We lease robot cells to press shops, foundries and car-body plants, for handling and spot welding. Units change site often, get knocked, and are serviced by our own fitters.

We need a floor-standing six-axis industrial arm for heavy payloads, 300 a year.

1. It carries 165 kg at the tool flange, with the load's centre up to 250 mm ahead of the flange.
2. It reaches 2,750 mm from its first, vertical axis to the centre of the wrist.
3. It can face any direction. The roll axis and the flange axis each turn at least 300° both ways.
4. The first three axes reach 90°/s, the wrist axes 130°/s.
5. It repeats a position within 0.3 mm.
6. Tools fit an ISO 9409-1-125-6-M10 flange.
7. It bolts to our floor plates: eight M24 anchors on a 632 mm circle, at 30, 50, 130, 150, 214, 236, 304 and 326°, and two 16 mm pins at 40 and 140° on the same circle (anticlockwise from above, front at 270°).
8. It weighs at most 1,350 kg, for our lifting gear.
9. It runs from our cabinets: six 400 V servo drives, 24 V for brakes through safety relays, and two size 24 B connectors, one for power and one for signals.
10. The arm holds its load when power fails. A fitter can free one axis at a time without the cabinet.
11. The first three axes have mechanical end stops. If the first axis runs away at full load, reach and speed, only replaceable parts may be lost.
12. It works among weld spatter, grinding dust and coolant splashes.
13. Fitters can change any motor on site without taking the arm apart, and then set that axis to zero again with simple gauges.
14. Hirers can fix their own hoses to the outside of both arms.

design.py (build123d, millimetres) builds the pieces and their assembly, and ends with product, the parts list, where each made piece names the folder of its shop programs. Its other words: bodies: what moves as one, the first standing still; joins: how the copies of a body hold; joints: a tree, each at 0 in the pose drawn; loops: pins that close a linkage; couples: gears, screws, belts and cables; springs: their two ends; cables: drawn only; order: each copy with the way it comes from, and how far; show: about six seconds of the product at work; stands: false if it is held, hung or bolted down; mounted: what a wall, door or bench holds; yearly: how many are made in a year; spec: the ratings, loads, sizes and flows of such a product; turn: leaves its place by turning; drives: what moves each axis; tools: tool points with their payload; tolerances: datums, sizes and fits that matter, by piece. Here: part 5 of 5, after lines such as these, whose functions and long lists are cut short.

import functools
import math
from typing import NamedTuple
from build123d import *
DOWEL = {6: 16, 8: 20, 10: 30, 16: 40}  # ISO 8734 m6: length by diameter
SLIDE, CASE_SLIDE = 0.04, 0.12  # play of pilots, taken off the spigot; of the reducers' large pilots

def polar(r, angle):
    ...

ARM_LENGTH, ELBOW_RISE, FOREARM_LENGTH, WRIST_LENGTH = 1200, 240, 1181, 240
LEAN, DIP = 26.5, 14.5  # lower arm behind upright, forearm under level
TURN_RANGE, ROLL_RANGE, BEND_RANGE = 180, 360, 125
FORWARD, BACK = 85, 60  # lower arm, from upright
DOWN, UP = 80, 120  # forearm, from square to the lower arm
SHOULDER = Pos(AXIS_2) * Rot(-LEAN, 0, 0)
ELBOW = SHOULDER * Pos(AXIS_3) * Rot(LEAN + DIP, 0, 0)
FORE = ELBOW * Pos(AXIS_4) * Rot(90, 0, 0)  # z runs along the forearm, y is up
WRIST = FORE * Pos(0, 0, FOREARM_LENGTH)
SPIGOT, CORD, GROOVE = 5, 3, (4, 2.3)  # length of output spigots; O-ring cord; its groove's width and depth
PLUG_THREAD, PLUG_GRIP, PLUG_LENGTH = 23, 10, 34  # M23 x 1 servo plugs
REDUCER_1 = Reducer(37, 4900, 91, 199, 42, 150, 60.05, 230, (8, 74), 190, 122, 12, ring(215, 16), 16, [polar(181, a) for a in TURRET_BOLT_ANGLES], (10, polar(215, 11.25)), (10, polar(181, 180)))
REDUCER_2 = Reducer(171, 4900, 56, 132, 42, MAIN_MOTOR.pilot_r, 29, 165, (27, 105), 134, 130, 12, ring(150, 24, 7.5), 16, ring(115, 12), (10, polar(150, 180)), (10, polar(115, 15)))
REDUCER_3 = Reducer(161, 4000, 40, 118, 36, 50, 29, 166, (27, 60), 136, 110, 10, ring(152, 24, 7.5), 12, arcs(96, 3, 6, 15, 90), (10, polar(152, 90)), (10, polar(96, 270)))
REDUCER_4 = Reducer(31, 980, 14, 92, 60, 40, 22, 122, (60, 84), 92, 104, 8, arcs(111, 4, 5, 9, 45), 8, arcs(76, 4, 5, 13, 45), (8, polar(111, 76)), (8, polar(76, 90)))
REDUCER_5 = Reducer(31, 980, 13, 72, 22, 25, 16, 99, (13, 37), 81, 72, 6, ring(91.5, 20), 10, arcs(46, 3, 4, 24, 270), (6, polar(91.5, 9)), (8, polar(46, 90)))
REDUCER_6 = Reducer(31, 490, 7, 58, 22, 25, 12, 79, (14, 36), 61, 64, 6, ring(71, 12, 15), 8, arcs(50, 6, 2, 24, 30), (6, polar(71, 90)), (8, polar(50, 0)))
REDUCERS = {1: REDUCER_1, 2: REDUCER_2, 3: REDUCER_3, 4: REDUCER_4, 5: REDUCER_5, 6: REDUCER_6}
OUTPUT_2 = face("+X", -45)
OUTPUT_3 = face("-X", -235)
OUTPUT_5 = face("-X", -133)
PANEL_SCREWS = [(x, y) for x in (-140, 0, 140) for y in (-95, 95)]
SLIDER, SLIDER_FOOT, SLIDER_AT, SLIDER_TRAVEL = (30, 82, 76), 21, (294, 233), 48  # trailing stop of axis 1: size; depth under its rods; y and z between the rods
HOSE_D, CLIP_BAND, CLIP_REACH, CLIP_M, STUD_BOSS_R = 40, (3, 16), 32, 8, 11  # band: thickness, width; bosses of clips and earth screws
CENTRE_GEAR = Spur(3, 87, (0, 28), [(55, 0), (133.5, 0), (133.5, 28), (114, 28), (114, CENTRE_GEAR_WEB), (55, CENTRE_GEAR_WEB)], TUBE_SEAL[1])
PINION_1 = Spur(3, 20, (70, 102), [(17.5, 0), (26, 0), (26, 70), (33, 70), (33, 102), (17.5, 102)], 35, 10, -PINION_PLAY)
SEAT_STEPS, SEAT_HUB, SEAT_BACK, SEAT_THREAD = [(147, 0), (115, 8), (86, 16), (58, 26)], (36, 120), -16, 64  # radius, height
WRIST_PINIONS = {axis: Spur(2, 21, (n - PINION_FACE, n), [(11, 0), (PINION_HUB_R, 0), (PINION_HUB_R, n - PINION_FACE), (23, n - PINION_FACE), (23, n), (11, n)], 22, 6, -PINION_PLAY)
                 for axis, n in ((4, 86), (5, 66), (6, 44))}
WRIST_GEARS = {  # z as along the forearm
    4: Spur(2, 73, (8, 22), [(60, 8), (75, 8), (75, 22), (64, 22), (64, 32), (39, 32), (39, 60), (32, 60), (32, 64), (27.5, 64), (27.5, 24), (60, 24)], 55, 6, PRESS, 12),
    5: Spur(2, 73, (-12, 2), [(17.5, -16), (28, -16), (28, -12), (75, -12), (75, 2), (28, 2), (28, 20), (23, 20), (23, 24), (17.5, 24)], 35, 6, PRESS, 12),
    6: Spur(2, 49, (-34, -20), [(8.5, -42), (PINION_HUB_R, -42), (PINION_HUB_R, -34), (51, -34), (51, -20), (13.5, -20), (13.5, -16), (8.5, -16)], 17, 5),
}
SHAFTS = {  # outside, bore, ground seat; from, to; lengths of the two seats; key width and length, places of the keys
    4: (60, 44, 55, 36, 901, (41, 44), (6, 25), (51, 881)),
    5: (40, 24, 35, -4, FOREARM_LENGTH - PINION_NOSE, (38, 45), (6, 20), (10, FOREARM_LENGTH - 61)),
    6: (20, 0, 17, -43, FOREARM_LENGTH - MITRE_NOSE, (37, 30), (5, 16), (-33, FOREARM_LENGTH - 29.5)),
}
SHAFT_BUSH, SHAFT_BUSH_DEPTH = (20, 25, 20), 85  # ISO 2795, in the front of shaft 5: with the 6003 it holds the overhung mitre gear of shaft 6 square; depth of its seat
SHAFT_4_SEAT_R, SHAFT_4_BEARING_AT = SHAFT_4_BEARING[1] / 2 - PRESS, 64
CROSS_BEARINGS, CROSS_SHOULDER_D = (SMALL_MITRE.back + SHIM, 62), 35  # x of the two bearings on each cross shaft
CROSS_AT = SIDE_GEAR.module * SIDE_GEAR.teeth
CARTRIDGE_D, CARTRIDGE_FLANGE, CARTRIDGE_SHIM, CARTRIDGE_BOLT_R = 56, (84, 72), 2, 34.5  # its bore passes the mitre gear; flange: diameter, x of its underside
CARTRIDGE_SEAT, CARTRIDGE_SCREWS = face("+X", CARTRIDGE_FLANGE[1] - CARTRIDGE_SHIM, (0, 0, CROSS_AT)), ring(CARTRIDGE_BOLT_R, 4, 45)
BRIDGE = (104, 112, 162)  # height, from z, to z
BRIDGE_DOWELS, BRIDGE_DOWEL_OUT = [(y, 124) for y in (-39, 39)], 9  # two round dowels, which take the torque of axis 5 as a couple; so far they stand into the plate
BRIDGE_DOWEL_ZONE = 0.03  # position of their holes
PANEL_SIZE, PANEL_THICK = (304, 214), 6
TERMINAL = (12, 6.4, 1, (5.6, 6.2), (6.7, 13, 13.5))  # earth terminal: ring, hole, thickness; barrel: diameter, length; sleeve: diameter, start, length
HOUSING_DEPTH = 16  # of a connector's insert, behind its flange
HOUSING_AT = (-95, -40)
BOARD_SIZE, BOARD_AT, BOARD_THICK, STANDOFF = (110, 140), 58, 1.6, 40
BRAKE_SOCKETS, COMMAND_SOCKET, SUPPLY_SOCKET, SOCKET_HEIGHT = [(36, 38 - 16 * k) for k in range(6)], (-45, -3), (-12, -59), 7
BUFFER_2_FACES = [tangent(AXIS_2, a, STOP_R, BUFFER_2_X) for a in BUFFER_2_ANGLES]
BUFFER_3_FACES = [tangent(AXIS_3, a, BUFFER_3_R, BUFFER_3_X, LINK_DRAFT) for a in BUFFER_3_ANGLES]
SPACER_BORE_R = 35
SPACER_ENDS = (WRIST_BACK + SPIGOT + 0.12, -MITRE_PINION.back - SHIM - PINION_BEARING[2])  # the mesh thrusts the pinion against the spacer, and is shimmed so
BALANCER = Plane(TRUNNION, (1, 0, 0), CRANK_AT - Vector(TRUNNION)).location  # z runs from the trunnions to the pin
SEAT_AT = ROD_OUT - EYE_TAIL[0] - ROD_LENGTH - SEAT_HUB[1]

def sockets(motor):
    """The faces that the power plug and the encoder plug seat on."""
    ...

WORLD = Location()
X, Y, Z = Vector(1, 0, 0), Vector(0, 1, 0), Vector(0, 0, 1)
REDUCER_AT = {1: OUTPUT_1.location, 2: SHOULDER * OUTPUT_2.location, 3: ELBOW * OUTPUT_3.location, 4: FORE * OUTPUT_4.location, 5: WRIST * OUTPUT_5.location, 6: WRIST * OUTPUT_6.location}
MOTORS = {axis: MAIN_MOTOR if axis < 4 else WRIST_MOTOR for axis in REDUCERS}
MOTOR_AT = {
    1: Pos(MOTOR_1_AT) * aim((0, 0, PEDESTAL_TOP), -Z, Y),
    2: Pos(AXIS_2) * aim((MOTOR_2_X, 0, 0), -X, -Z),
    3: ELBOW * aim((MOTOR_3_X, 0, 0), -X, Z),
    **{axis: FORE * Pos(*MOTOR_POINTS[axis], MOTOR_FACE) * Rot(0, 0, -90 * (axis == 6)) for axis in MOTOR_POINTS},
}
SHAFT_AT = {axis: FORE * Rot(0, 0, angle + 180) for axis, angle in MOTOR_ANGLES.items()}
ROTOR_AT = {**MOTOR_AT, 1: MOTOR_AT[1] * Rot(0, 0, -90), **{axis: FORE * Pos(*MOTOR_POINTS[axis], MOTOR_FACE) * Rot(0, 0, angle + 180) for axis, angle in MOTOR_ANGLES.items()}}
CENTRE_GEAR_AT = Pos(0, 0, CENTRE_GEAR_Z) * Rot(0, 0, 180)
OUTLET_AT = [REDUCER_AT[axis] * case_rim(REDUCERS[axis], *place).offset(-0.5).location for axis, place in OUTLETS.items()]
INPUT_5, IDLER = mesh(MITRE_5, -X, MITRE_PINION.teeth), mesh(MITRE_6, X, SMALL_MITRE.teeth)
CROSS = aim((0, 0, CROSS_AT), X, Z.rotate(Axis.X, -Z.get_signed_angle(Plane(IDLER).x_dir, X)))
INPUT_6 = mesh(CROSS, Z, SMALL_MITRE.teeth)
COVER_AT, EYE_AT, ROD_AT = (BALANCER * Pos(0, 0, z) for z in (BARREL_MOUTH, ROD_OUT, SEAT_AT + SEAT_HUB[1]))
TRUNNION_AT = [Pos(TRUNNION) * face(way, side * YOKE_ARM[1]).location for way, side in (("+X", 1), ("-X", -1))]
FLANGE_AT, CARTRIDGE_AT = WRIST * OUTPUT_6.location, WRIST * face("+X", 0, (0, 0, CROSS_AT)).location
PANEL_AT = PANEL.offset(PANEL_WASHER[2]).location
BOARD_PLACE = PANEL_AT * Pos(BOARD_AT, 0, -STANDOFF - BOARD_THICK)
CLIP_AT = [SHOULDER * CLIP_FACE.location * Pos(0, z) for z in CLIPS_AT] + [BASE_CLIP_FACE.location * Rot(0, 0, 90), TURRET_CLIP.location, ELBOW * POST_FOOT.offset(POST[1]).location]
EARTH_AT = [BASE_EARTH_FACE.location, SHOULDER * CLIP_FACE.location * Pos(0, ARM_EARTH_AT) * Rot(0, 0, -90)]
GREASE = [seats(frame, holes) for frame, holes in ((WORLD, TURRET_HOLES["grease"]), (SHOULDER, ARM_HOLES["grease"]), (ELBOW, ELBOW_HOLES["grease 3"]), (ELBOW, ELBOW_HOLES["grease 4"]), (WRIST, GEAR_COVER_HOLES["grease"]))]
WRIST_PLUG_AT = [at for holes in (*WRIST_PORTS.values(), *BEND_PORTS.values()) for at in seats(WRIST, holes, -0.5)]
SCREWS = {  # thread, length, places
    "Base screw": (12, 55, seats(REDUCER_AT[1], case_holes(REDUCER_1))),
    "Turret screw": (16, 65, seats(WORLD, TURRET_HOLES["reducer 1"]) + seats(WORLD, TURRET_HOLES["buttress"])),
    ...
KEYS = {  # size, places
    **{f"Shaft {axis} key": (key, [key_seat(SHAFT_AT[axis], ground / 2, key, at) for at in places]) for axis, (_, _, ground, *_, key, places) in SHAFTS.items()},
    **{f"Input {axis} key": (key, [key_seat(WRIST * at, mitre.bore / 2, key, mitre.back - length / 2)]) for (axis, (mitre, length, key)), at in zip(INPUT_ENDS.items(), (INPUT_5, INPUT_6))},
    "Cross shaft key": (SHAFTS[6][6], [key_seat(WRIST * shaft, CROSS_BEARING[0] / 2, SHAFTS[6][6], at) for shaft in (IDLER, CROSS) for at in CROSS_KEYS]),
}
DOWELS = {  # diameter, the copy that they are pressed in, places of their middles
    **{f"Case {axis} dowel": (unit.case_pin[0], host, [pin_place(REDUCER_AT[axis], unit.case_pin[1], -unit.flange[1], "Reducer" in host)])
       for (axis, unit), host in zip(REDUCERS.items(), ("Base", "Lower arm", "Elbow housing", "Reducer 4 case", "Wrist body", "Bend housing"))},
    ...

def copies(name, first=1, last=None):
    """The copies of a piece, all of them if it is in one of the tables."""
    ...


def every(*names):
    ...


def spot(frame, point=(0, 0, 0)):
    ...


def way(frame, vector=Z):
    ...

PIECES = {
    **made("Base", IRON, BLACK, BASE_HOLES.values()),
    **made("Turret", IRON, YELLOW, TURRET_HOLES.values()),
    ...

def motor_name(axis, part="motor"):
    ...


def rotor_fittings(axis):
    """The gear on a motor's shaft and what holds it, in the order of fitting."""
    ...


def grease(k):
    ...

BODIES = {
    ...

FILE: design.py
    "flange": every("Tool flange", "Reducer 6 carrier", "Flange screw", "Output 6 dowel"),
    "trailing stop": ["Trailing stop-1"],
    "barrel": every("Barrel", "Barrel cover", "Barrel screw", "Rod bush", "Rod wiper", "Trunnion bearing outer-1", "Trunnion bearing outer-2", "Outer spring", "Middle spring", "Inner spring"),
    "rod": every("Balancer rod", "Spring seat", "Rod eye", "Eye bearing outer", "Eye seal", "Eye cover", "Eye cover screw"),
    "centre gear": every("Reducer 1 input", "Centre gear", "Centre gear screw", "Tube seal"),
    "shaft 4": every("Shaft 4", "Gear 4", "Shaft 4 key", "Reducer 4 input", "Shaft 4 bearing inner", "Shaft 5 bearing outer"),
    "shaft 5": every("Shaft 5", "Gear 5", "Shaft 5 key", "Mitre pinion", "Pinion shim", "Shaft 5 bearing inner", "Pinion bearing inner", "Small bearing outer-1", "Small bearing outer-2", "Shaft bush"),
    "shaft 6": every("Shaft 6", "Gear 6", "Shaft 6 key", "Small mitre gear-1", "Mitre shim-1", "Wrist set screw-2", "Small bearing inner-1", "Small bearing inner-2"),
    "input 5": every("Reducer 5 input", "Mitre wheel", "Wheel shim", "Input 5 key"),
    "idler": every("Cross shaft-1", "Small mitre gear-2", "Mitre shim-2", "Side gear-1", "Shaft circlip-1", "Cross bearing inner-1", "Cross bearing inner-2") + copies("Cross shaft key", 1, 2),
    "cross shaft": every("Cross shaft-2", "Small mitre gear-3", "Mitre shim-3", "Side gear-2", "Shaft circlip-2", "Cross bearing inner-3", "Cross bearing inner-4") + copies("Cross shaft key", 3, 4),
    "input 6": every("Reducer 6 input", "Small mitre gear-4", "Mitre shim-4", "Input 6 key"),
    **{f"rotor {axis}": [motor_name(axis, "rotor"), *rotor_fittings(axis)] for axis in MOTORS},
}


def hinge(name, on, moves, frame, axis=Z, swing=None):
    return {"name": name, "type": "hinge", "on": on, "moves": moves, "at": spot(frame), "axis": way(frame, axis), **({"range": list(swing)} if swing else {})}


JOINTS = [
    hinge("turn", "base", "turret", REDUCER_AT[1], Z, (-TURN_RANGE, TURN_RANGE)),
    hinge("shoulder", "turret", "lower arm", SHOULDER * Pos(OUTPUT_2.origin), X, (LEAN - BACK, LEAN + FORWARD)),
    hinge("elbow", "lower arm", "forearm", ELBOW * Pos(OUTPUT_3.origin), X, (-UP - LEAN - DIP, DOWN - LEAN - DIP)),
    hinge("roll", "forearm", "wrist", REDUCER_AT[4], Z, (-ROLL_RANGE, ROLL_RANGE)),
    hinge("bend", "wrist", "hand", WRIST, X, (-BEND_RANGE, BEND_RANGE)),
    hinge("twist", "hand", "flange", FLANGE_AT, Z, (-ROLL_RANGE, ROLL_RANGE)),
    hinge("barrel", "turret", "barrel", BALANCER, X, (-25, 10)),
    {"name": "rod", "type": "slide", "on": "barrel", "moves": "rod", "at": spot(COVER_AT), "axis": way(BALANCER), "range": [-14, 175]},
    {"name": "trailing stop", "type": "slide", "on": "base", "moves": "trailing stop", "at": [0, *SLIDER_AT], "axis": [1, 0, 0], "range": [-SLIDER_TRAVEL, SLIDER_TRAVEL], "holds_by": "load"},  # it lies where the turret's stop has pushed it
    hinge("centre gear", "turret", "centre gear", CENTRE_GEAR_AT),
    hinge("shaft 4", "forearm", "shaft 4", FORE * Pos(0, 0, SHAFT_4_BEARING_AT)),
    hinge("shaft 5", "wrist", "shaft 5", WRIST),
    hinge("shaft 6", "wrist", "shaft 6", WRIST),
    hinge("input 5", "wrist", "input 5", WRIST, X),
    hinge("idler", "wrist", "idler", WRIST, X),
    hinge("cross shaft", "hand", "cross shaft", WRIST * CROSS),
    hinge("input 6", "hand", "input 6", WRIST * INPUT_6),
    *[hinge(f"rotor {axis}", "turret" if axis < 3 else "forearm", f"rotor {axis}", MOTOR_AT[axis]) for axis in MOTORS],
]
STEP_UP = {1: CENTRE_GEAR.teeth / PINION_1.teeth, 2: 1, 3: 1, **{axis: gear.teeth / WRIST_PINIONS[axis].teeth for axis, gear in WRIST_GEARS.items()}}


def couple(follows, drive, ratio, a, b, **more):
    return {"follows": follows, "drive": drive, "ratio": ratio, "between": [a, b], **more}


COUPLES = [
    couple("centre gear", "turn", REDUCER_1.ratio, "Reducer 1 input-1", "Reducer 1 carrier-1", unit=True),
    couple("rotor 1", "centre gear", STEP_UP[1], "Pinion 1-1", "Centre gear-1"),
    couple("rotor 2", "shoulder", REDUCER_2.ratio, "Reducer 2 input-1", "Reducer 2 case-1", unit=True),
    couple("rotor 3", "elbow", REDUCER_3.ratio, "Reducer 3 input-1", "Reducer 3 carrier-1", unit=True),
    couple("shaft 4", "roll", REDUCER_4.ratio, "Reducer 4 input-1", "Reducer 4 carrier-1", unit=True),
    couple("input 5", "bend", REDUCER_5.ratio, "Reducer 5 input-1", "Reducer 5 carrier-1", unit=True),
    couple("shaft 5", "input 5", -1, "Mitre pinion-1", "Mitre wheel-1"),
    couple("input 6", "twist", REDUCER_6.ratio, "Reducer 6 input-1", "Reducer 6 carrier-1", unit=True),
    couple("cross shaft", "input 6", -1, "Small mitre gear-3", "Small mitre gear-4"),
    couple("idler", "cross shaft", -1, "Side gear-1", "Side gear-2"),
    couple("shaft 6", "idler", 1, "Small mitre gear-1", "Small mitre gear-2"),
    *[couple(f"rotor {axis}", f"shaft {axis}", -STEP_UP[axis], f"Pinion {axis}-1", f"Gear {axis}-1") for axis in SHAFTS],
]
PRESSED = [
    *[(f"{name}-1", f"Shaft {axis}-1") for axis, names in ((4, ("Gear 4", "Shaft 4 bearing inner")), (5, ("Gear 5", "Shaft 5 bearing inner", "Pinion bearing inner", "Mitre pinion", "Shaft bush")),
                                                            (6, ("Gear 6", "Small mitre gear", "Small bearing inner"))) for name in names],
    ("Small bearing inner-2", "Shaft 6-1"), ("Shaft 4 bearing outer-1", "Forearm-1"), ("Small bearing outer-2", "Mitre pinion-1"),
    ("Mitre wheel-1", "Reducer 5 input-1"), ("Small mitre gear-4", "Reducer 6 input-1"), ("Cheek bearing inner-1", "Wrist body-1"), ("Cheek bearing outer-1", "Bend housing-1"),
    *[(f"Stop ring-{k}", f"Stop rod-{rod}") for k, rod in enumerate((2, 1, 1, 2), 1)], ("Harness bush-1", "Guard tube-1"), ("Rod bush-1", "Barrel cover-1"), ("Eye seal-1", "Rod eye-1"), ("Tube seal-1", "Centre gear-1"),
    *[(copy, f"Cross shaft-{k}") for k in (1, 2) for copy in (f"Small mitre gear-{k + 1}", f"Side gear-{k}", f"Cross bearing inner-{2 * k - 1}", f"Cross bearing inner-{2 * k}")],
    *[(f"Trunnion bearing outer-{k}", "Barrel-1") for k in (1, 2)],
    ("Crank pin-1", "Lower arm-1"), ("Rod wiper-1", "Barrel cover-1"), ("Tube seal-2", "Reducer lid-1"), ("Wrist seal-1", "Forearm-1"), ("Wrist seal-2", "Bend housing-1"), ("Shaft 5 seal-1", "Reducer 4 carrier-1"),
    *[(copy, f"{host}-1") for name, (_, host, _) in DOWELS.items() for copy in copies(name)],
]


def put(names, frame=None, source=Z, travel=0):
    names = [copy for name in ([names] if isinstance(names, str) else names) for copy in ([name] if name[0] == "@" else every(name))]
    return {"put": names, **({"from": way(frame, source), "travel": travel} if frame else {})}


def screw_in(name, first=1, last=None):
    _, length, places = SCREWS[name]
    return put(copies(name, first, last), places[first - 1], Z, length + 2)


def bearing(name, k, frame, source, travel):
    return put([f"{name} outer-{k}", f"{name} inner-{k}"], frame, source, travel)


def lay_key(name, k):
    return put(f"{name}-{k}", KEYS[name][1][k - 1], Z, 7)


def drive_in(name):
    d, _, places = DOWELS[name]
    return put(name, places[0], Z, DOWEL[d] + 5)


def fit_outlet(axis):
    return put(f"Outlet plug-{axis}", OUTLET_AT[axis - 1], Z, 12)


def reducer_unit(axis):
    """The input gears of axes 2 and 3 go in with their motors, those of axes 5 and 6 with their mitre gears."""
    return [f"Reducer {axis} {part}" for part in ("case", "carrier", "input")[:3 if axis in (1, 4) else 2]]


def fit_grease(k):
    return put(grease(k), GREASE[k - 1][0], Z, 15)


def by_path(names, *moves):
    return {"put": every(*names), "path": [[round(v * length, 3) for v in way(frame, heading)] for frame, heading, length in moves]}


def screw_in_sideways(name, more=2):
    """Four groups, each brought in from its own side."""
    _, length, places = SCREWS[name]
    each = len(places) // 4
    return [by_path(copies(name, each * k + 1, each * k + each), (FORE, Z, length + more), (FORE, Vector(polar(1, 45 + 90 * k)), 150)) for k in range(4)]


def group(name, *steps):
    return {"group": name, "steps": list(steps)}


def fit_motor(axis):
    at, first = ROTOR_AT[axis], 4 * ((axis - 1) % 3) + 1
    gear, *holders = rotor_fittings(axis)
    pinion = [put(gear, at, Z, 85), *[put(name, at, side, 12) if axis == 6 else put(name, at, Z, 120) for name, side in zip(holders, (X, Y))]]
    return [group(f"motor {axis}", put([motor_name(axis), motor_name(axis, "rotor")]), *pinion, put(f"Motor O-ring-{axis}", at, Z, 185)), put(f"@motor {axis}", at, -Z, 220),
            screw_in("Main motor screw" if axis < 4 else "Wrist motor screw", first, first + 3),
            put([f"Power plug-{axis}", f"Encoder plug-{axis}"], MOTOR_AT[axis], Y, 20)]


def cross_shaft_group(k, at):
    return group(f"cross shaft {k}", put(f"Cross shaft-{k}"), bearing("Cross bearing", 2 * k - 1, at, -Z, 35), bearing("Cross bearing", 2 * k, at, Z, 40), put(f"Mitre shim-{k + 1}", at, -Z, 25),
                 lay_key("Cross shaft key", 2 * k - 1), lay_key("Cross shaft key", 2 * k))


# The spring pack is closed in a guarded press, where the eye is screwed on. The eye then rests on the cover's nose and holds the pack shut, 6 mm short of the barrel's floor,
# so the cover's screws go in and come out unloaded. With the arm at dead centre, two jack screws in that floor push the eye the last 5 mm to its pin.
ORDER = [
    put("Base"), put(copies("Crush tube", 1, 4), WORLD, Z, 50), put(["Trailing stop", *copies("Stop ring", 1, 4)], WORLD, Z, 50), put(copies("Stop rod", 1, 2), WORLD, X, 320), put(copies("Stop rod screw", 1, 2), WORLD, Z, 12),
    group("reducer lid", put("Reducer lid"), put("Tube seal-2", WORLD, Z, 20)),
    group("reducer 1", put(reducer_unit(1)), put("Reducer lid O-ring", WORLD, -Z, 10), put("@reducer lid", WORLD, -Z, 15), screw_in("Reducer lid screw"), fit_outlet(1)),
    drive_in("Case 1 dowel"), put("Case 1 O-ring", WORLD, Z, 20), put("@reducer 1", WORLD, Z, 90), screw_in("Base screw"), put("Centre gear", WORLD, Z, 30), screw_in("Centre gear screw"), put("Tube seal", WORLD, Z, 25),
    group("turret", put("Turret"), drive_in("Output 1 dowel"), drive_in("Output 2 dowel")),
    put("Output 1 O-ring", WORLD, Z, 90), put("@turret", WORLD, Z, 110), screw_in("Turret screw"), group("guard tube", put("Guard tube"), put("Tube O-ring", WORLD, -Z, 240)), put("@guard tube", WORLD, Z, 250), screw_in("Tube screw"),
    put("Turret stop", WORLD, -Y, 30), screw_in("Turret stop screw"), *fit_motor(1), fit_grease(1), put("Harness bush", WORLD, Z, 35), put("Zero plate", WORLD, -Y, 10), screw_in("Zero plate screw"),
    *[put(f"Shoulder buffer-{k}", plane.location, Z, 18) for k, plane in enumerate(BUFFER_2_FACES, 1)],
    group("lower arm", put("Lower arm"), drive_in("Case 2 dowel"), drive_in("Output 3 dowel"), put("Case 2 O-ring", WORLD, X, 20), put(reducer_unit(2), WORLD, X, 40), screw_in("Shoulder screw"),
          fit_outlet(2), drive_in("Stop dowel"), put("Shoulder stop", SHOULDER, Z, 30), screw_in("Shoulder stop screw"),
          put("Output 2 O-ring", WORLD, X, 50), put("Crank pin", WORLD, -X, 55), fit_grease(2), *[put(f"Elbow buffer-{k}", SHOULDER * plane.location, Z, 18) for k, plane in enumerate(BUFFER_3_FACES, 1)]),
    put("@lower arm", WORLD, -X, 60), screw_in("Upright screw"), *fit_motor(2),
    group("rod eye", put("Rod eye"), bearing("Eye bearing", 1, WORLD, -X, 50), put("Eye seal", WORLD, X, 15)),
    group("spring pack", put("Spring seat"), put("Balancer rod", BALANCER, Z, 60), *[put(f"{name} spring", BALANCER, Z, 570) for name in ("Inner", "Middle", "Outer")],
          group("barrel cover", put("Barrel cover"), put("Rod bush", BALANCER, -Z, 105), put("Rod wiper", BALANCER, Z, 10)), put("@barrel cover", BALANCER, Z, 210), put("@rod eye", BALANCER, Z, 50)),
    group("balancer", put("Barrel"), *[bearing("Trunnion bearing", k, at, Z, 25) for k, at in enumerate(TRUNNION_AT, 1)], put("@spring pack", BALANCER, Z, 470), screw_in("Barrel screw"), put("Yoke", WORLD, -Z, 240),
          *[step for k, at in enumerate(TRUNNION_AT, 1) for step in (put(f"Trunnion pin-{k}", at, Z, 60), screw_in("Trunnion screw with thread lock", 4 * k - 3, 4 * k))]),
    put("@balancer", WORLD, -X, 360), drive_in("Yoke dowel"), drive_in("Yoke diamond pin"), screw_in("Yoke screw"), put("Pin washer", WORLD, -X, 20), screw_in("Crank pin screw"), put("Eye cover", WORLD, -X, 22), screw_in("Eye cover screw"),
    group("elbow", put("Elbow housing"), drive_in("Case 3 dowel"), drive_in("Forearm dowel"), put("Case 3 O-ring", WORLD, -X, 45), put(reducer_unit(3), WORLD, -X, 120), screw_in("Elbow screw"),
          fit_outlet(3), fit_grease(3), fit_grease(4), put("Hose post", CLIP_AT[4], Z, 15)),
    put("@elbow", WORLD, X, 80), screw_in("Arm head screw"), *fit_motor(3),
    cross_shaft_group(1, WRIST * IDLER), cross_shaft_group(2, WRIST * CROSS),
    group("inner shaft", put("Shaft 6"), bearing("Small bearing", 2, FORE, Z, 35), put("Mitre shim-1", FORE, Z, 25), lay_key("Shaft 6 key", 2), put("Small mitre gear-1", FORE, Z, 25)),
    group("inner shafts", put("Shaft 5"), put("Shaft bush", FORE, Z, SHAFT_BUSH_DEPTH + 5), bearing("Pinion bearing", 1, FORE, Z, 50), put("Pinion shim", FORE, Z, 30), lay_key("Shaft 5 key", 2), put("Mitre pinion", FORE, Z, 30), put("@inner shaft", FORE, Z, FOREARM_LENGTH + 30)),
    group("outer shaft", put("Shaft 4"), lay_key("Shaft 4 key", 2)),
    group("forearm tube", put("Forearm"), put("Wrist seal-1", FORE, -Z, 135), put("@outer shaft", FORE, Z, 950), bearing("Shaft 4 bearing", 1, FORE, -Z, 125),
          put("Forearm circlip", FORE, -Z, 110), lay_key("Shaft 4 key", 1), put("Gear 4", FORE, -Z, 110)),
    group("reducer 4", put(reducer_unit(4)), put("Shaft 5 seal", FORE, Z, 10), drive_in("Case 4 dowel")),
    group("forearm", put("Wrist body"), drive_in("Output 4 dowel"), drive_in("Case 5 dowel"), put("@cross shaft 1", WORLD, X, 70), put("Circlip-1", WORLD, X, 30), put("Small mitre gear-2", WORLD, -X, 130), put("@inner shafts", FORE, -Z, 165),
          put("Bearing spacer", FORE, -Z, FOREARM_LENGTH), put("Output 4 O-ring", FORE, -Z, FOREARM_LENGTH), put("@reducer 4", FORE, -Z, FOREARM_LENGTH), *screw_in_sideways("Wrist screw"),
          put("Case 4 O-ring", FORE, -Z, 950), put("@forearm tube", FORE, -Z, 980), *screw_in_sideways("Reducer 4 screw"),
          bearing("Shaft 5 bearing", 1, FORE, -Z, 80), lay_key("Shaft 5 key", 1), put("Gear 5", FORE, -Z, 70),
          bearing("Small bearing", 1, FORE, -Z, 40), lay_key("Shaft 6 key", 1), put("Gear 6", FORE, -Z, 30), put("Wrist set screw-2", SHAFT_AT[6], X, 12)),
    put("Forearm O-ring", FORE, Z, 10), put("@forearm", FORE, Z, 180), *screw_in_sideways("Forearm screw", 75), *fit_motor(4), *fit_motor(5), *fit_motor(6),
    group("input 5", put("Reducer 5 input"), put("Wheel shim", WORLD, X, 30), lay_key("Input 5 key", 1), put("Mitre wheel", WORLD, X, 30)),
    group("reducer 5", put(reducer_unit(5)), put("@input 5", WORLD, X, 90), put("Case 5 O-ring", WORLD, X, 70)), put("@reducer 5", WORLD, -X, 80), screw_in("Reducer 5 screw"),
    put("Bend housing", WORLD, X, 240), put("Wrist seal-2", WORLD, X, 50), bearing("Cheek bearing", 1, WORLD, X, 40), drive_in("Bridge dowel"), drive_in("Case 6 dowel"),
    group("side plate", put("Side plate"), drive_in("Output 5 dowel")), put("@side plate", WORLD, -X, 15), screw_in("Side plate screw"), screw_in("Bridge screw"),
    group("cartridge", put("Cartridge"), put("@cross shaft 2", WORLD, X, 70), put("Circlip-2", WORLD, X, 30), put("Small mitre gear-3", WORLD, -X, 25), put("Side gear-2", WORLD, X, 30), put("Shaft circlip-2", WORLD, X, 8)),
    put("Side gear-1", WORLD, X, 30), put("Shaft circlip-1", WORLD, X, 8), put("Cartridge shim", WORLD, X, 35), put("@cartridge", WORLD, X, 90), put("Cartridge screw", WORLD, X, 40),
    put("Cover gasket", WORLD, X, 10), put("Gear cover", WORLD, X, 15), screw_in("Gear cover screw"), fit_grease(5),
    group("input 6", put("Reducer 6 input"), put("Mitre shim-4", FORE, -Z, 25), lay_key("Input 6 key", 1), put("Small mitre gear-4", FORE, -Z, 25)),

    group("reducer 6", put(reducer_unit(6)), put("@input 6", FORE, -Z, 90), put("Case 6 O-ring", FORE, -Z, 60)), put("@reducer 6", FORE, Z, 60), screw_in("Reducer 6 screw"),
    group("tool flange", put("Tool flange"), drive_in("Output 6 dowel")), put("@tool flange", FORE, Z, 15), screw_in("Flange screw"), *[put(f"Wrist plug-{k}", at, Z, 12) for k, at in enumerate(WRIST_PLUG_AT, 1)],
    # the harness is drawn in from the elbow to the base, and clipped on the way
    *[step for k in (5, 4) for step in (put(f"Hose clip-{k}", CLIP_AT[k - 1], Z, 10), screw_in("Clip screw with thread lock", k, k))],
    by_path(["Hose clip-1"], (SHOULDER, -Z, 110), (WORLD, -X, 90)), by_path(["Hose clip-2"], (SHOULDER, Z, 240), (WORLD, -X, 90)), put(["Earth terminal-2", "Terminal sleeve-2"], WORLD, X, 220), put("Earth washer-2", WORLD, X, 220),
    put([*copies("Clip screw with thread lock", 1, 2), "Earth screw-2"], WORLD, X, 220),
    put(["Hose clip-3", "Earth terminal-1", "Terminal sleeve-1"], WORLD, Y, 410), put("Earth washer-1", WORLD, Y, 70), put(["Clip screw with thread lock-3", "Earth screw-1"], WORLD, Y, 420),
    group("panel", put("Connector panel"), put(["Power connector", "Signal connector"], WORLD, Y, 25), screw_in("Connector screw with thread sealant"), put(copies("Standoff", 1, 4), WORLD, -Y, 10), put("Board", WORLD, -Y, 10), screw_in("Board screw")),
    put("Panel gasket", WORLD, Y, 10), put(copies("Panel washer", 1, len(PANEL_SCREWS)), WORLD, Y, 10), put("@panel", WORLD, Y, 60), screw_in("Panel screw"), put("Lid gasket", WORLD, Y, 10), put("Board lid", WORLD, Y, 10), screw_in("Lid screw with thread sealant"),
]
BASE_CLIP, *ARM_CLIPS = [[(body, at, (CLIP_REACH, y, HOSE_D / 2 + CLIP_BAND[0])) for y in ends] for body, at, ends in (("base", CLIP_AT[2], (-20, 0)), *[("lower arm", at, (-25, 25)) for at in CLIP_AT[:2]])]
TURRET_GRIP, ELBOW_GRIP, HOSE_END = [(body, at, (CLIP_REACH, y, HOSE_D / 2 + CLIP_BAND[0])) for body, at, y in (("turret", CLIP_AT[3], 0), ("forearm", CLIP_AT[4], 0), ("forearm", CLIP_AT[4], -20))]
INSERT_BACK = PANEL_THICK - HOUSING_DEPTH
HOSE = [
    *BASE_CLIP, *[("base", WORLD, p) for p in ((-57, 0, 89), (-16, 0, 117), (10, 0, 158), (17, 0, 208))],
    *[("turret", WORLD, p) for p in ((0, 0, 340), (0, 0, 420), (17, -39, 524), (80, -168, 591))], TURRET_GRIP,
    *[("turret", WORLD, p) for p in ((178, -370, 566), (158, -479, 547), (69, -547, 535), (-61, -557, 534), (-205, -534, 565))],
    *[("lower arm", SHOULDER, p) for p in ((-307, -80, -70), (-308, -48, 45), (-318, 5, 170))],
    *ARM_CLIPS[0], *ARM_CLIPS[1], ("lower arm", SHOULDER, (-326, 10, 1040)),
    *[("forearm", ELBOW, p) for p in ((-366, -36, 60), (-390, 4, 160), (-380, 42, 268), (-328, 68, 358), (-262, 100, 411))], ELBOW_GRIP, HOSE_END,
]
POWER_D, SIGNAL_D = {1: 16, 2: 20, 3: 16, 4: 12, 5: 12, 6: 12}, 7
BOARD_LEAD_D, EARTH_D = 4, 4.5
BRANCH_1, BRANCH_2 = HOSE[9], HOSE[13]  # where the leads of motors 1 and 2 leave the hose
BRAKE_FORK = ("base", WORLD, (-85, 215, 110))
SERVICE_LOOPS = [  # from the panel round the front of the floor to the hose, so that the wired panel draws out 250 mm and lies down: power, signals, brakes. Diameter, start, way
    (24, ("base", PANEL_AT, (HOUSING_AT[0], 0, INSERT_BACK)), [(95, 310, 115), (104, 230, 102), (138, 135, 66), (179, 32, 40), (169, -98, 33), (71, -196, 33), (-76, -207, 36), (-188, -126, 52), (-204, -66, 64), (-177, -19, 75)]),
    (20, ("base", PANEL_AT, (HOUSING_AT[1], 0, INSERT_BACK)), [(40, 310, 115), (54, 225, 102), (104, 125, 66), (148, 26, 38), (143, -83, 31), (61, -169, 33), (-66, -180, 54), (-174, -112, 76), (-191, -56, 80), (-168, -16, 80)]),
    (12, BRAKE_FORK, [(-30, 165, 90), (60, 110, 56), (117, 21, 30), (117, -67, 27), (52, -143, 27), (-53, -146, 27), (-142, -102, 44), (-168, -52, 62), (-157, -13, 76)]),
]


def cable(d, stations, last=None, finish="black rubber"):
    """A lead through (body, frame, point) stations; at each it heads along the arc through its neighbours."""
    points = [Vector(spot(frame, point)) for _, frame, point in stations]
    runs = [b - a for a, b in zip(points, points[1:])]
    heads = [runs[0], *[a / a.dot(a) + b / b.dot(b) for a, b in zip(runs, runs[1:])], Vector(last) if last else runs[-1]]
    return {"d": d, "finish": finish, "through": [[body, list(point), [round(v, 3) for v in head.normalized()]] for (body, *_), point, head in zip(stations, points, heads)]}


def lead(axis, socket, start, points, **more):
    """From the hose to the power plug (socket 0) or the encoder plug (1) of a motor."""
    body, frame = ("turret", WORLD) if axis < 3 else ("forearm", ELBOW)
    plug = MOTOR_AT[axis] * sockets(MOTORS[axis])[socket].location
    return cable((POWER_D[axis], SIGNAL_D)[socket], [start, *[(body, frame, point) for point in points], (body, plug, (0, 0, PLUG_LENGTH))], way(plug, -Z), **more)


def half_turn(x0, x1, y, z, side):
    """Half a circle in the board's frame, away from the board (1) or behind it (-1)."""
    r = (x1 - x0) / 2
    return [("base", BOARD_PLACE, (x0 + r - u * r, y, z + side * v * abs(r))) for u, v in (polar(1, angle) for angle in range(0, 181, 45))]


def board_lead(socket, edge, *onward):
    """Up from its socket, and round the board's edge."""
    return cable(BOARD_LEAD_D, [*half_turn(socket[0], edge, socket[1], BOARD_THICK + SOCKET_HEIGHT, 1), *onward])


def earth_lead(k, body, *stations):
    mouth = (body, EARTH_AT[k], (sum(TERMINAL[4][1:]), 0, TERMINAL[3][0] / 2))
    return cable(EARTH_D, [*stations, mouth], way(EARTH_AT[k], -X), "#8db600 plastic")


# The cabinet (six servo drives, mains fuses, 24 V supply, stop button and safety relays) is left out; its two leads end at the base's connectors.
# Rails: 3 x 400 V from each drive (motors 1-3: 14 A rated, 35 A for 3 s; motors 4-6: 6.5 A, 18 A); 24 V, 6.3 A for the brakes, fused on the board; 5 V, 0.2 A for each encoder;
#   3.6 V from the board's lithium cell, which keeps the encoders' turn counts while the cabinet is off.
# Motors 1-6: drive 1-6 > power connector > harness > power lead (4 x 4 mm2 or 4 x 1.5 mm2, with a pair for the brake) > M23 power plug.
# Brakes 1-6 (1.2 A) are cut on both sides: 24 V > two safety-relay contacts in series > signal connector > board > the pair in the power lead > the board's switch, worked by the brake
#   signal of drive 1-6. A diode and a suppressor across each coil let it drop fast. At each start the cabinet reads the board's sense line, which is low if a switch or a return core is shorted.
# Encoders 1-6 and winding thermistors: encoder input of drive 1-6 > signal connector > harness > screened lead (4 pairs) > M23 signal plug.
# Earth: the power connector's earth pole > the screws in base and lower arm, and each motor's case, which earths turret and elbow housing.
# The stop button brakes the drives to rest (stop category 1); then the safety relays open their safe-torque-off inputs and the brakes' 24 V, and the brake signals drop.
# The release buttons are dead until a 24 V service lead is plugged into the board, under its lid.
# In the hose the leads are single flexing cores. From the base's clip to the bush they run loose in a braid, to take the twist of axis 1: drawn as hose
CABLES = [
    cable(HOSE_D, HOSE),
    *[cable(d, [start, *[("base", WORLD, point) for point in points], BASE_CLIP[0]], X) for d, start, points in SERVICE_LOOPS],
    earth_lead(0, "base", ("base", PANEL_AT, (HOUSING_AT[0], -48, INSERT_BACK)), *[("base", WORLD, p) for p in ((90, 325, 72), (78, 250, 60), (70, 170, 30), (30, 135, 24), (-10, 175, 24), (0, 270, 36), (45, 318, 50))]),
    earth_lead(1, "lower arm", *[("lower arm", SHOULDER, point) for point in ((-318, 5, 170), (-346, 0, 225))]),
    *[board_lead(socket, BOARD_SIZE[0] / 2 + 14, ("base", BOARD_PLACE, (52, socket[1], -45)), BRAKE_FORK) for socket in BRAKE_SOCKETS],
    *[board_lead(socket, edge, *half_turn(edge, HOUSING_AT[1] - BOARD_AT - 12, y, -24, -1), ("base", PANEL_AT, (HOUSING_AT[1] - 12, y, INSERT_BACK))) for socket, edge, y in ((COMMAND_SOCKET, -78, -10), (SUPPLY_SOCKET, -70, -52))],
    lead(1, 0, BRANCH_1, [(190, -158, 584), (318, -150, 586), (380, -66, 618)], finish="orange rubber"),
    lead(1, 1, BRANCH_1, [(190, -125, 620), (268, -104, 680), (305, -42, 722)]),
    lead(2, 0, BRANCH_2, [(126, -576, 578), (162, -588, 680)]),
    lead(2, 1, BRANCH_2, [(135, -530, 585), (200, -512, 665), (252, -484, 732)]),
    lead(3, 0, HOSE[-1], [(-90, 176, 496), (7, 200, 500), (119, 205, 456), (186, 210, 350), (200, 215, 222), (186, 219, 101), (122, 219, 22)]),
    lead(3, 1, HOSE[-1], [(-92, 186, 486), (7, 214, 488), (119, 220, 446), (184, 224, 345), (206, 224, 222), (206, 200, 100), (184, 146, 22)]),
    lead(4, 0, HOSE[-1], [(-130, 165, 488)]),
    lead(4, 1, HOSE[-1], [(-135, 200, 452), (-85, 250, 436)]),
    lead(5, 0, HOSE[-1], [(-100, 168, 486), (-10, 188, 496), (50, 194, 474)]),
    lead(5, 1, HOSE[-1], [(-100, 190, 478), (-10, 236, 474), (54, 256, 436)]),
    lead(6, 0, HOSE[-1], [(-90, 166, 500), (7, 186, 506), (119, 190, 460), (182, 194, 350), (190, 195, 240), (166, 195, 184)]),
    lead(6, 1, HOSE[-1], [(-92, 192, 482), (7, 230, 484), (115, 246, 436), (170, 256, 335), (166, 260, 230), (130, 260, 178)]),
]
EFFICIENCY, PAYLOAD = 0.8, 165


def drive(joint, axis, speed, past=None):
    rated, peak = (35, 88) if axis < 4 else (11.9, 32)
    gain, limit = REDUCERS[axis].ratio * STEP_UP[axis] * EFFICIENCY, REDUCERS[axis].rated
    return {"joint": joint, "by": [motor_name(axis), motor_name(axis, "rotor")], "rated": round(min(rated * gain, limit), -1), "peak": round(min(peak * gain, 2.5 * limit), -1), "speed": speed, "brake": True, **({"with": past} if past else {})}


def bridge_dowel_bands(side):
    """The two holes are reamed in one holding, in the bend housing (1) and in the side plate (-1)."""
    return [{"at": [OUTPUT_5.origin.X + side * BRIDGE_DOWEL_OUT / 2, y, z], "size": "H7", "position": BRIDGE_DOWEL_ZONE} for y, z in BRIDGE_DOWELS]


product = {
    "name": "Six-axis industrial robot arm",
    "yearly": 300,
    "pieces": PIECES,
    "bodies": BODIES,
    "joins": [[a, b, "press"] for a, b in PRESSED],
    "joints": JOINTS,
    "couples": COUPLES,
    "loops": [{"between": ["rod", "lower arm"], "at": spot(EYE_AT), "axis": [1, 0, 0]}],
    "springs": [{"copy": f"{name} spring-1", "from": ["rod", spot(BALANCER, (0, 0, SEAT_AT + z))], "to": ["barrel", spot(COVER_AT, (0, 0, -SPIGOT))]} for name, (_, z) in zip(("Outer", "Middle", "Inner"), SEAT_STEPS)],
    # Weight and payload, 250 mm off the flange, ask up to 10.1 kN m of the shoulder; the balancer (22 to 39 kN) takes up to 6.1. Forward, 4.1 are left at most; with both arms laid right back 5.2,
    # which the motor holds with 30 of its 35 N m.
    "drives": [drive("turn", 1, 105), drive("shoulder", 2, 100), drive("elbow", 3, 105), drive("roll", 4, 150), drive("bend", 5, 150, "roll"), drive("twist", 6, 220, "bend")],
    "tools": [{"on": "Tool flange-1", "at": spot(WRIST, (0, 0, WRIST_LENGTH)), "payload_kg": PAYLOAD}],
    "cables": CABLES,
    "order": ORDER,
    "show": [
        {"move": {"turn": -80, "shoulder": 35, "elbow": -25, "twist": 90}, "seconds": 1},
        {"move": {"shoulder": 65, "elbow": -20, "bend": 30}, "seconds": 0.7},
        {"move": {"shoulder": 25, "elbow": -30, "bend": 80}, "seconds": 0.7},
        {"move": {"turn": 100, "roll": 90}, "seconds": 1.8},
        {"move": {"shoulder": 55, "elbow": -55, "roll": 0}, "seconds": 0.8},
        {"move": {"turn": 50, "shoulder": 20, "elbow": -20, "bend": 0}, "seconds": 0.7},
        {"move": {"turn": 0, "shoulder": 0, "elbow": 0, "twist": 0}, "seconds": 0.6},
    ],
    "spec": {
        "grams": 1200000,
        "volts": 400,
        "mates": [["Tool flange-1", "PCD 125"]],
        "loads": [{"on": "Tool flange-1", "newtons": round(9.81 * PAYLOAD), "way": [0, 0, -1], "at": spot(WRIST, (0, 0, WRIST_LENGTH))}],
    },
    "tolerances": {"Bearing spacer": {"general": "ISO 2768-mK", "datums": [[SPACER_BORE_R + 2, 0, SPACER_ENDS[1]]], "features": [{"at": [SPACER_BORE_R + 2, 0, SPACER_ENDS[0]], "place": 0.04}]},
                   **{f"Shaft {axis}": {"general": "ISO 2768-mK", "datums": [[ground / 2 - 1, 0, z1]], "features": [{"at": [ground / 2 - 1, 0, z0], "place": 0.6}]} for axis, (_, _, ground, z0, z1, *_) in SHAFTS.items()},
                   "Cartridge": {"general": "ISO 2768-mK", "datums": [[CARTRIDGE_BOLT_R, 0, CARTRIDGE_FLANGE[1]]], "features": [{"at": [(CARTRIDGE_D - SLIDE) / 2, 0, CROSS_BEARINGS[1]], "size": "h7"}]},
                   "Bend housing": {"general": "ISO 2768-mK", "datums": [[CARTRIDGE_SEAT.origin.X, CARTRIDGE_BOLT_R, CROSS_AT]], "features": [{"at": [CROSS_BEARINGS[1], CARTRIDGE_D / 2, CROSS_AT], "size": "H7"}, *bridge_dowel_bands(1)]},
                   "Side plate": {"general": "ISO 2768-mK", "datums": [[OUTPUT_5.origin.X, 0, BRIDGE[1]]], "features": bridge_dowel_bands(-1)}},
    "stands": False,
    "mounted": ["Base-1"],
}
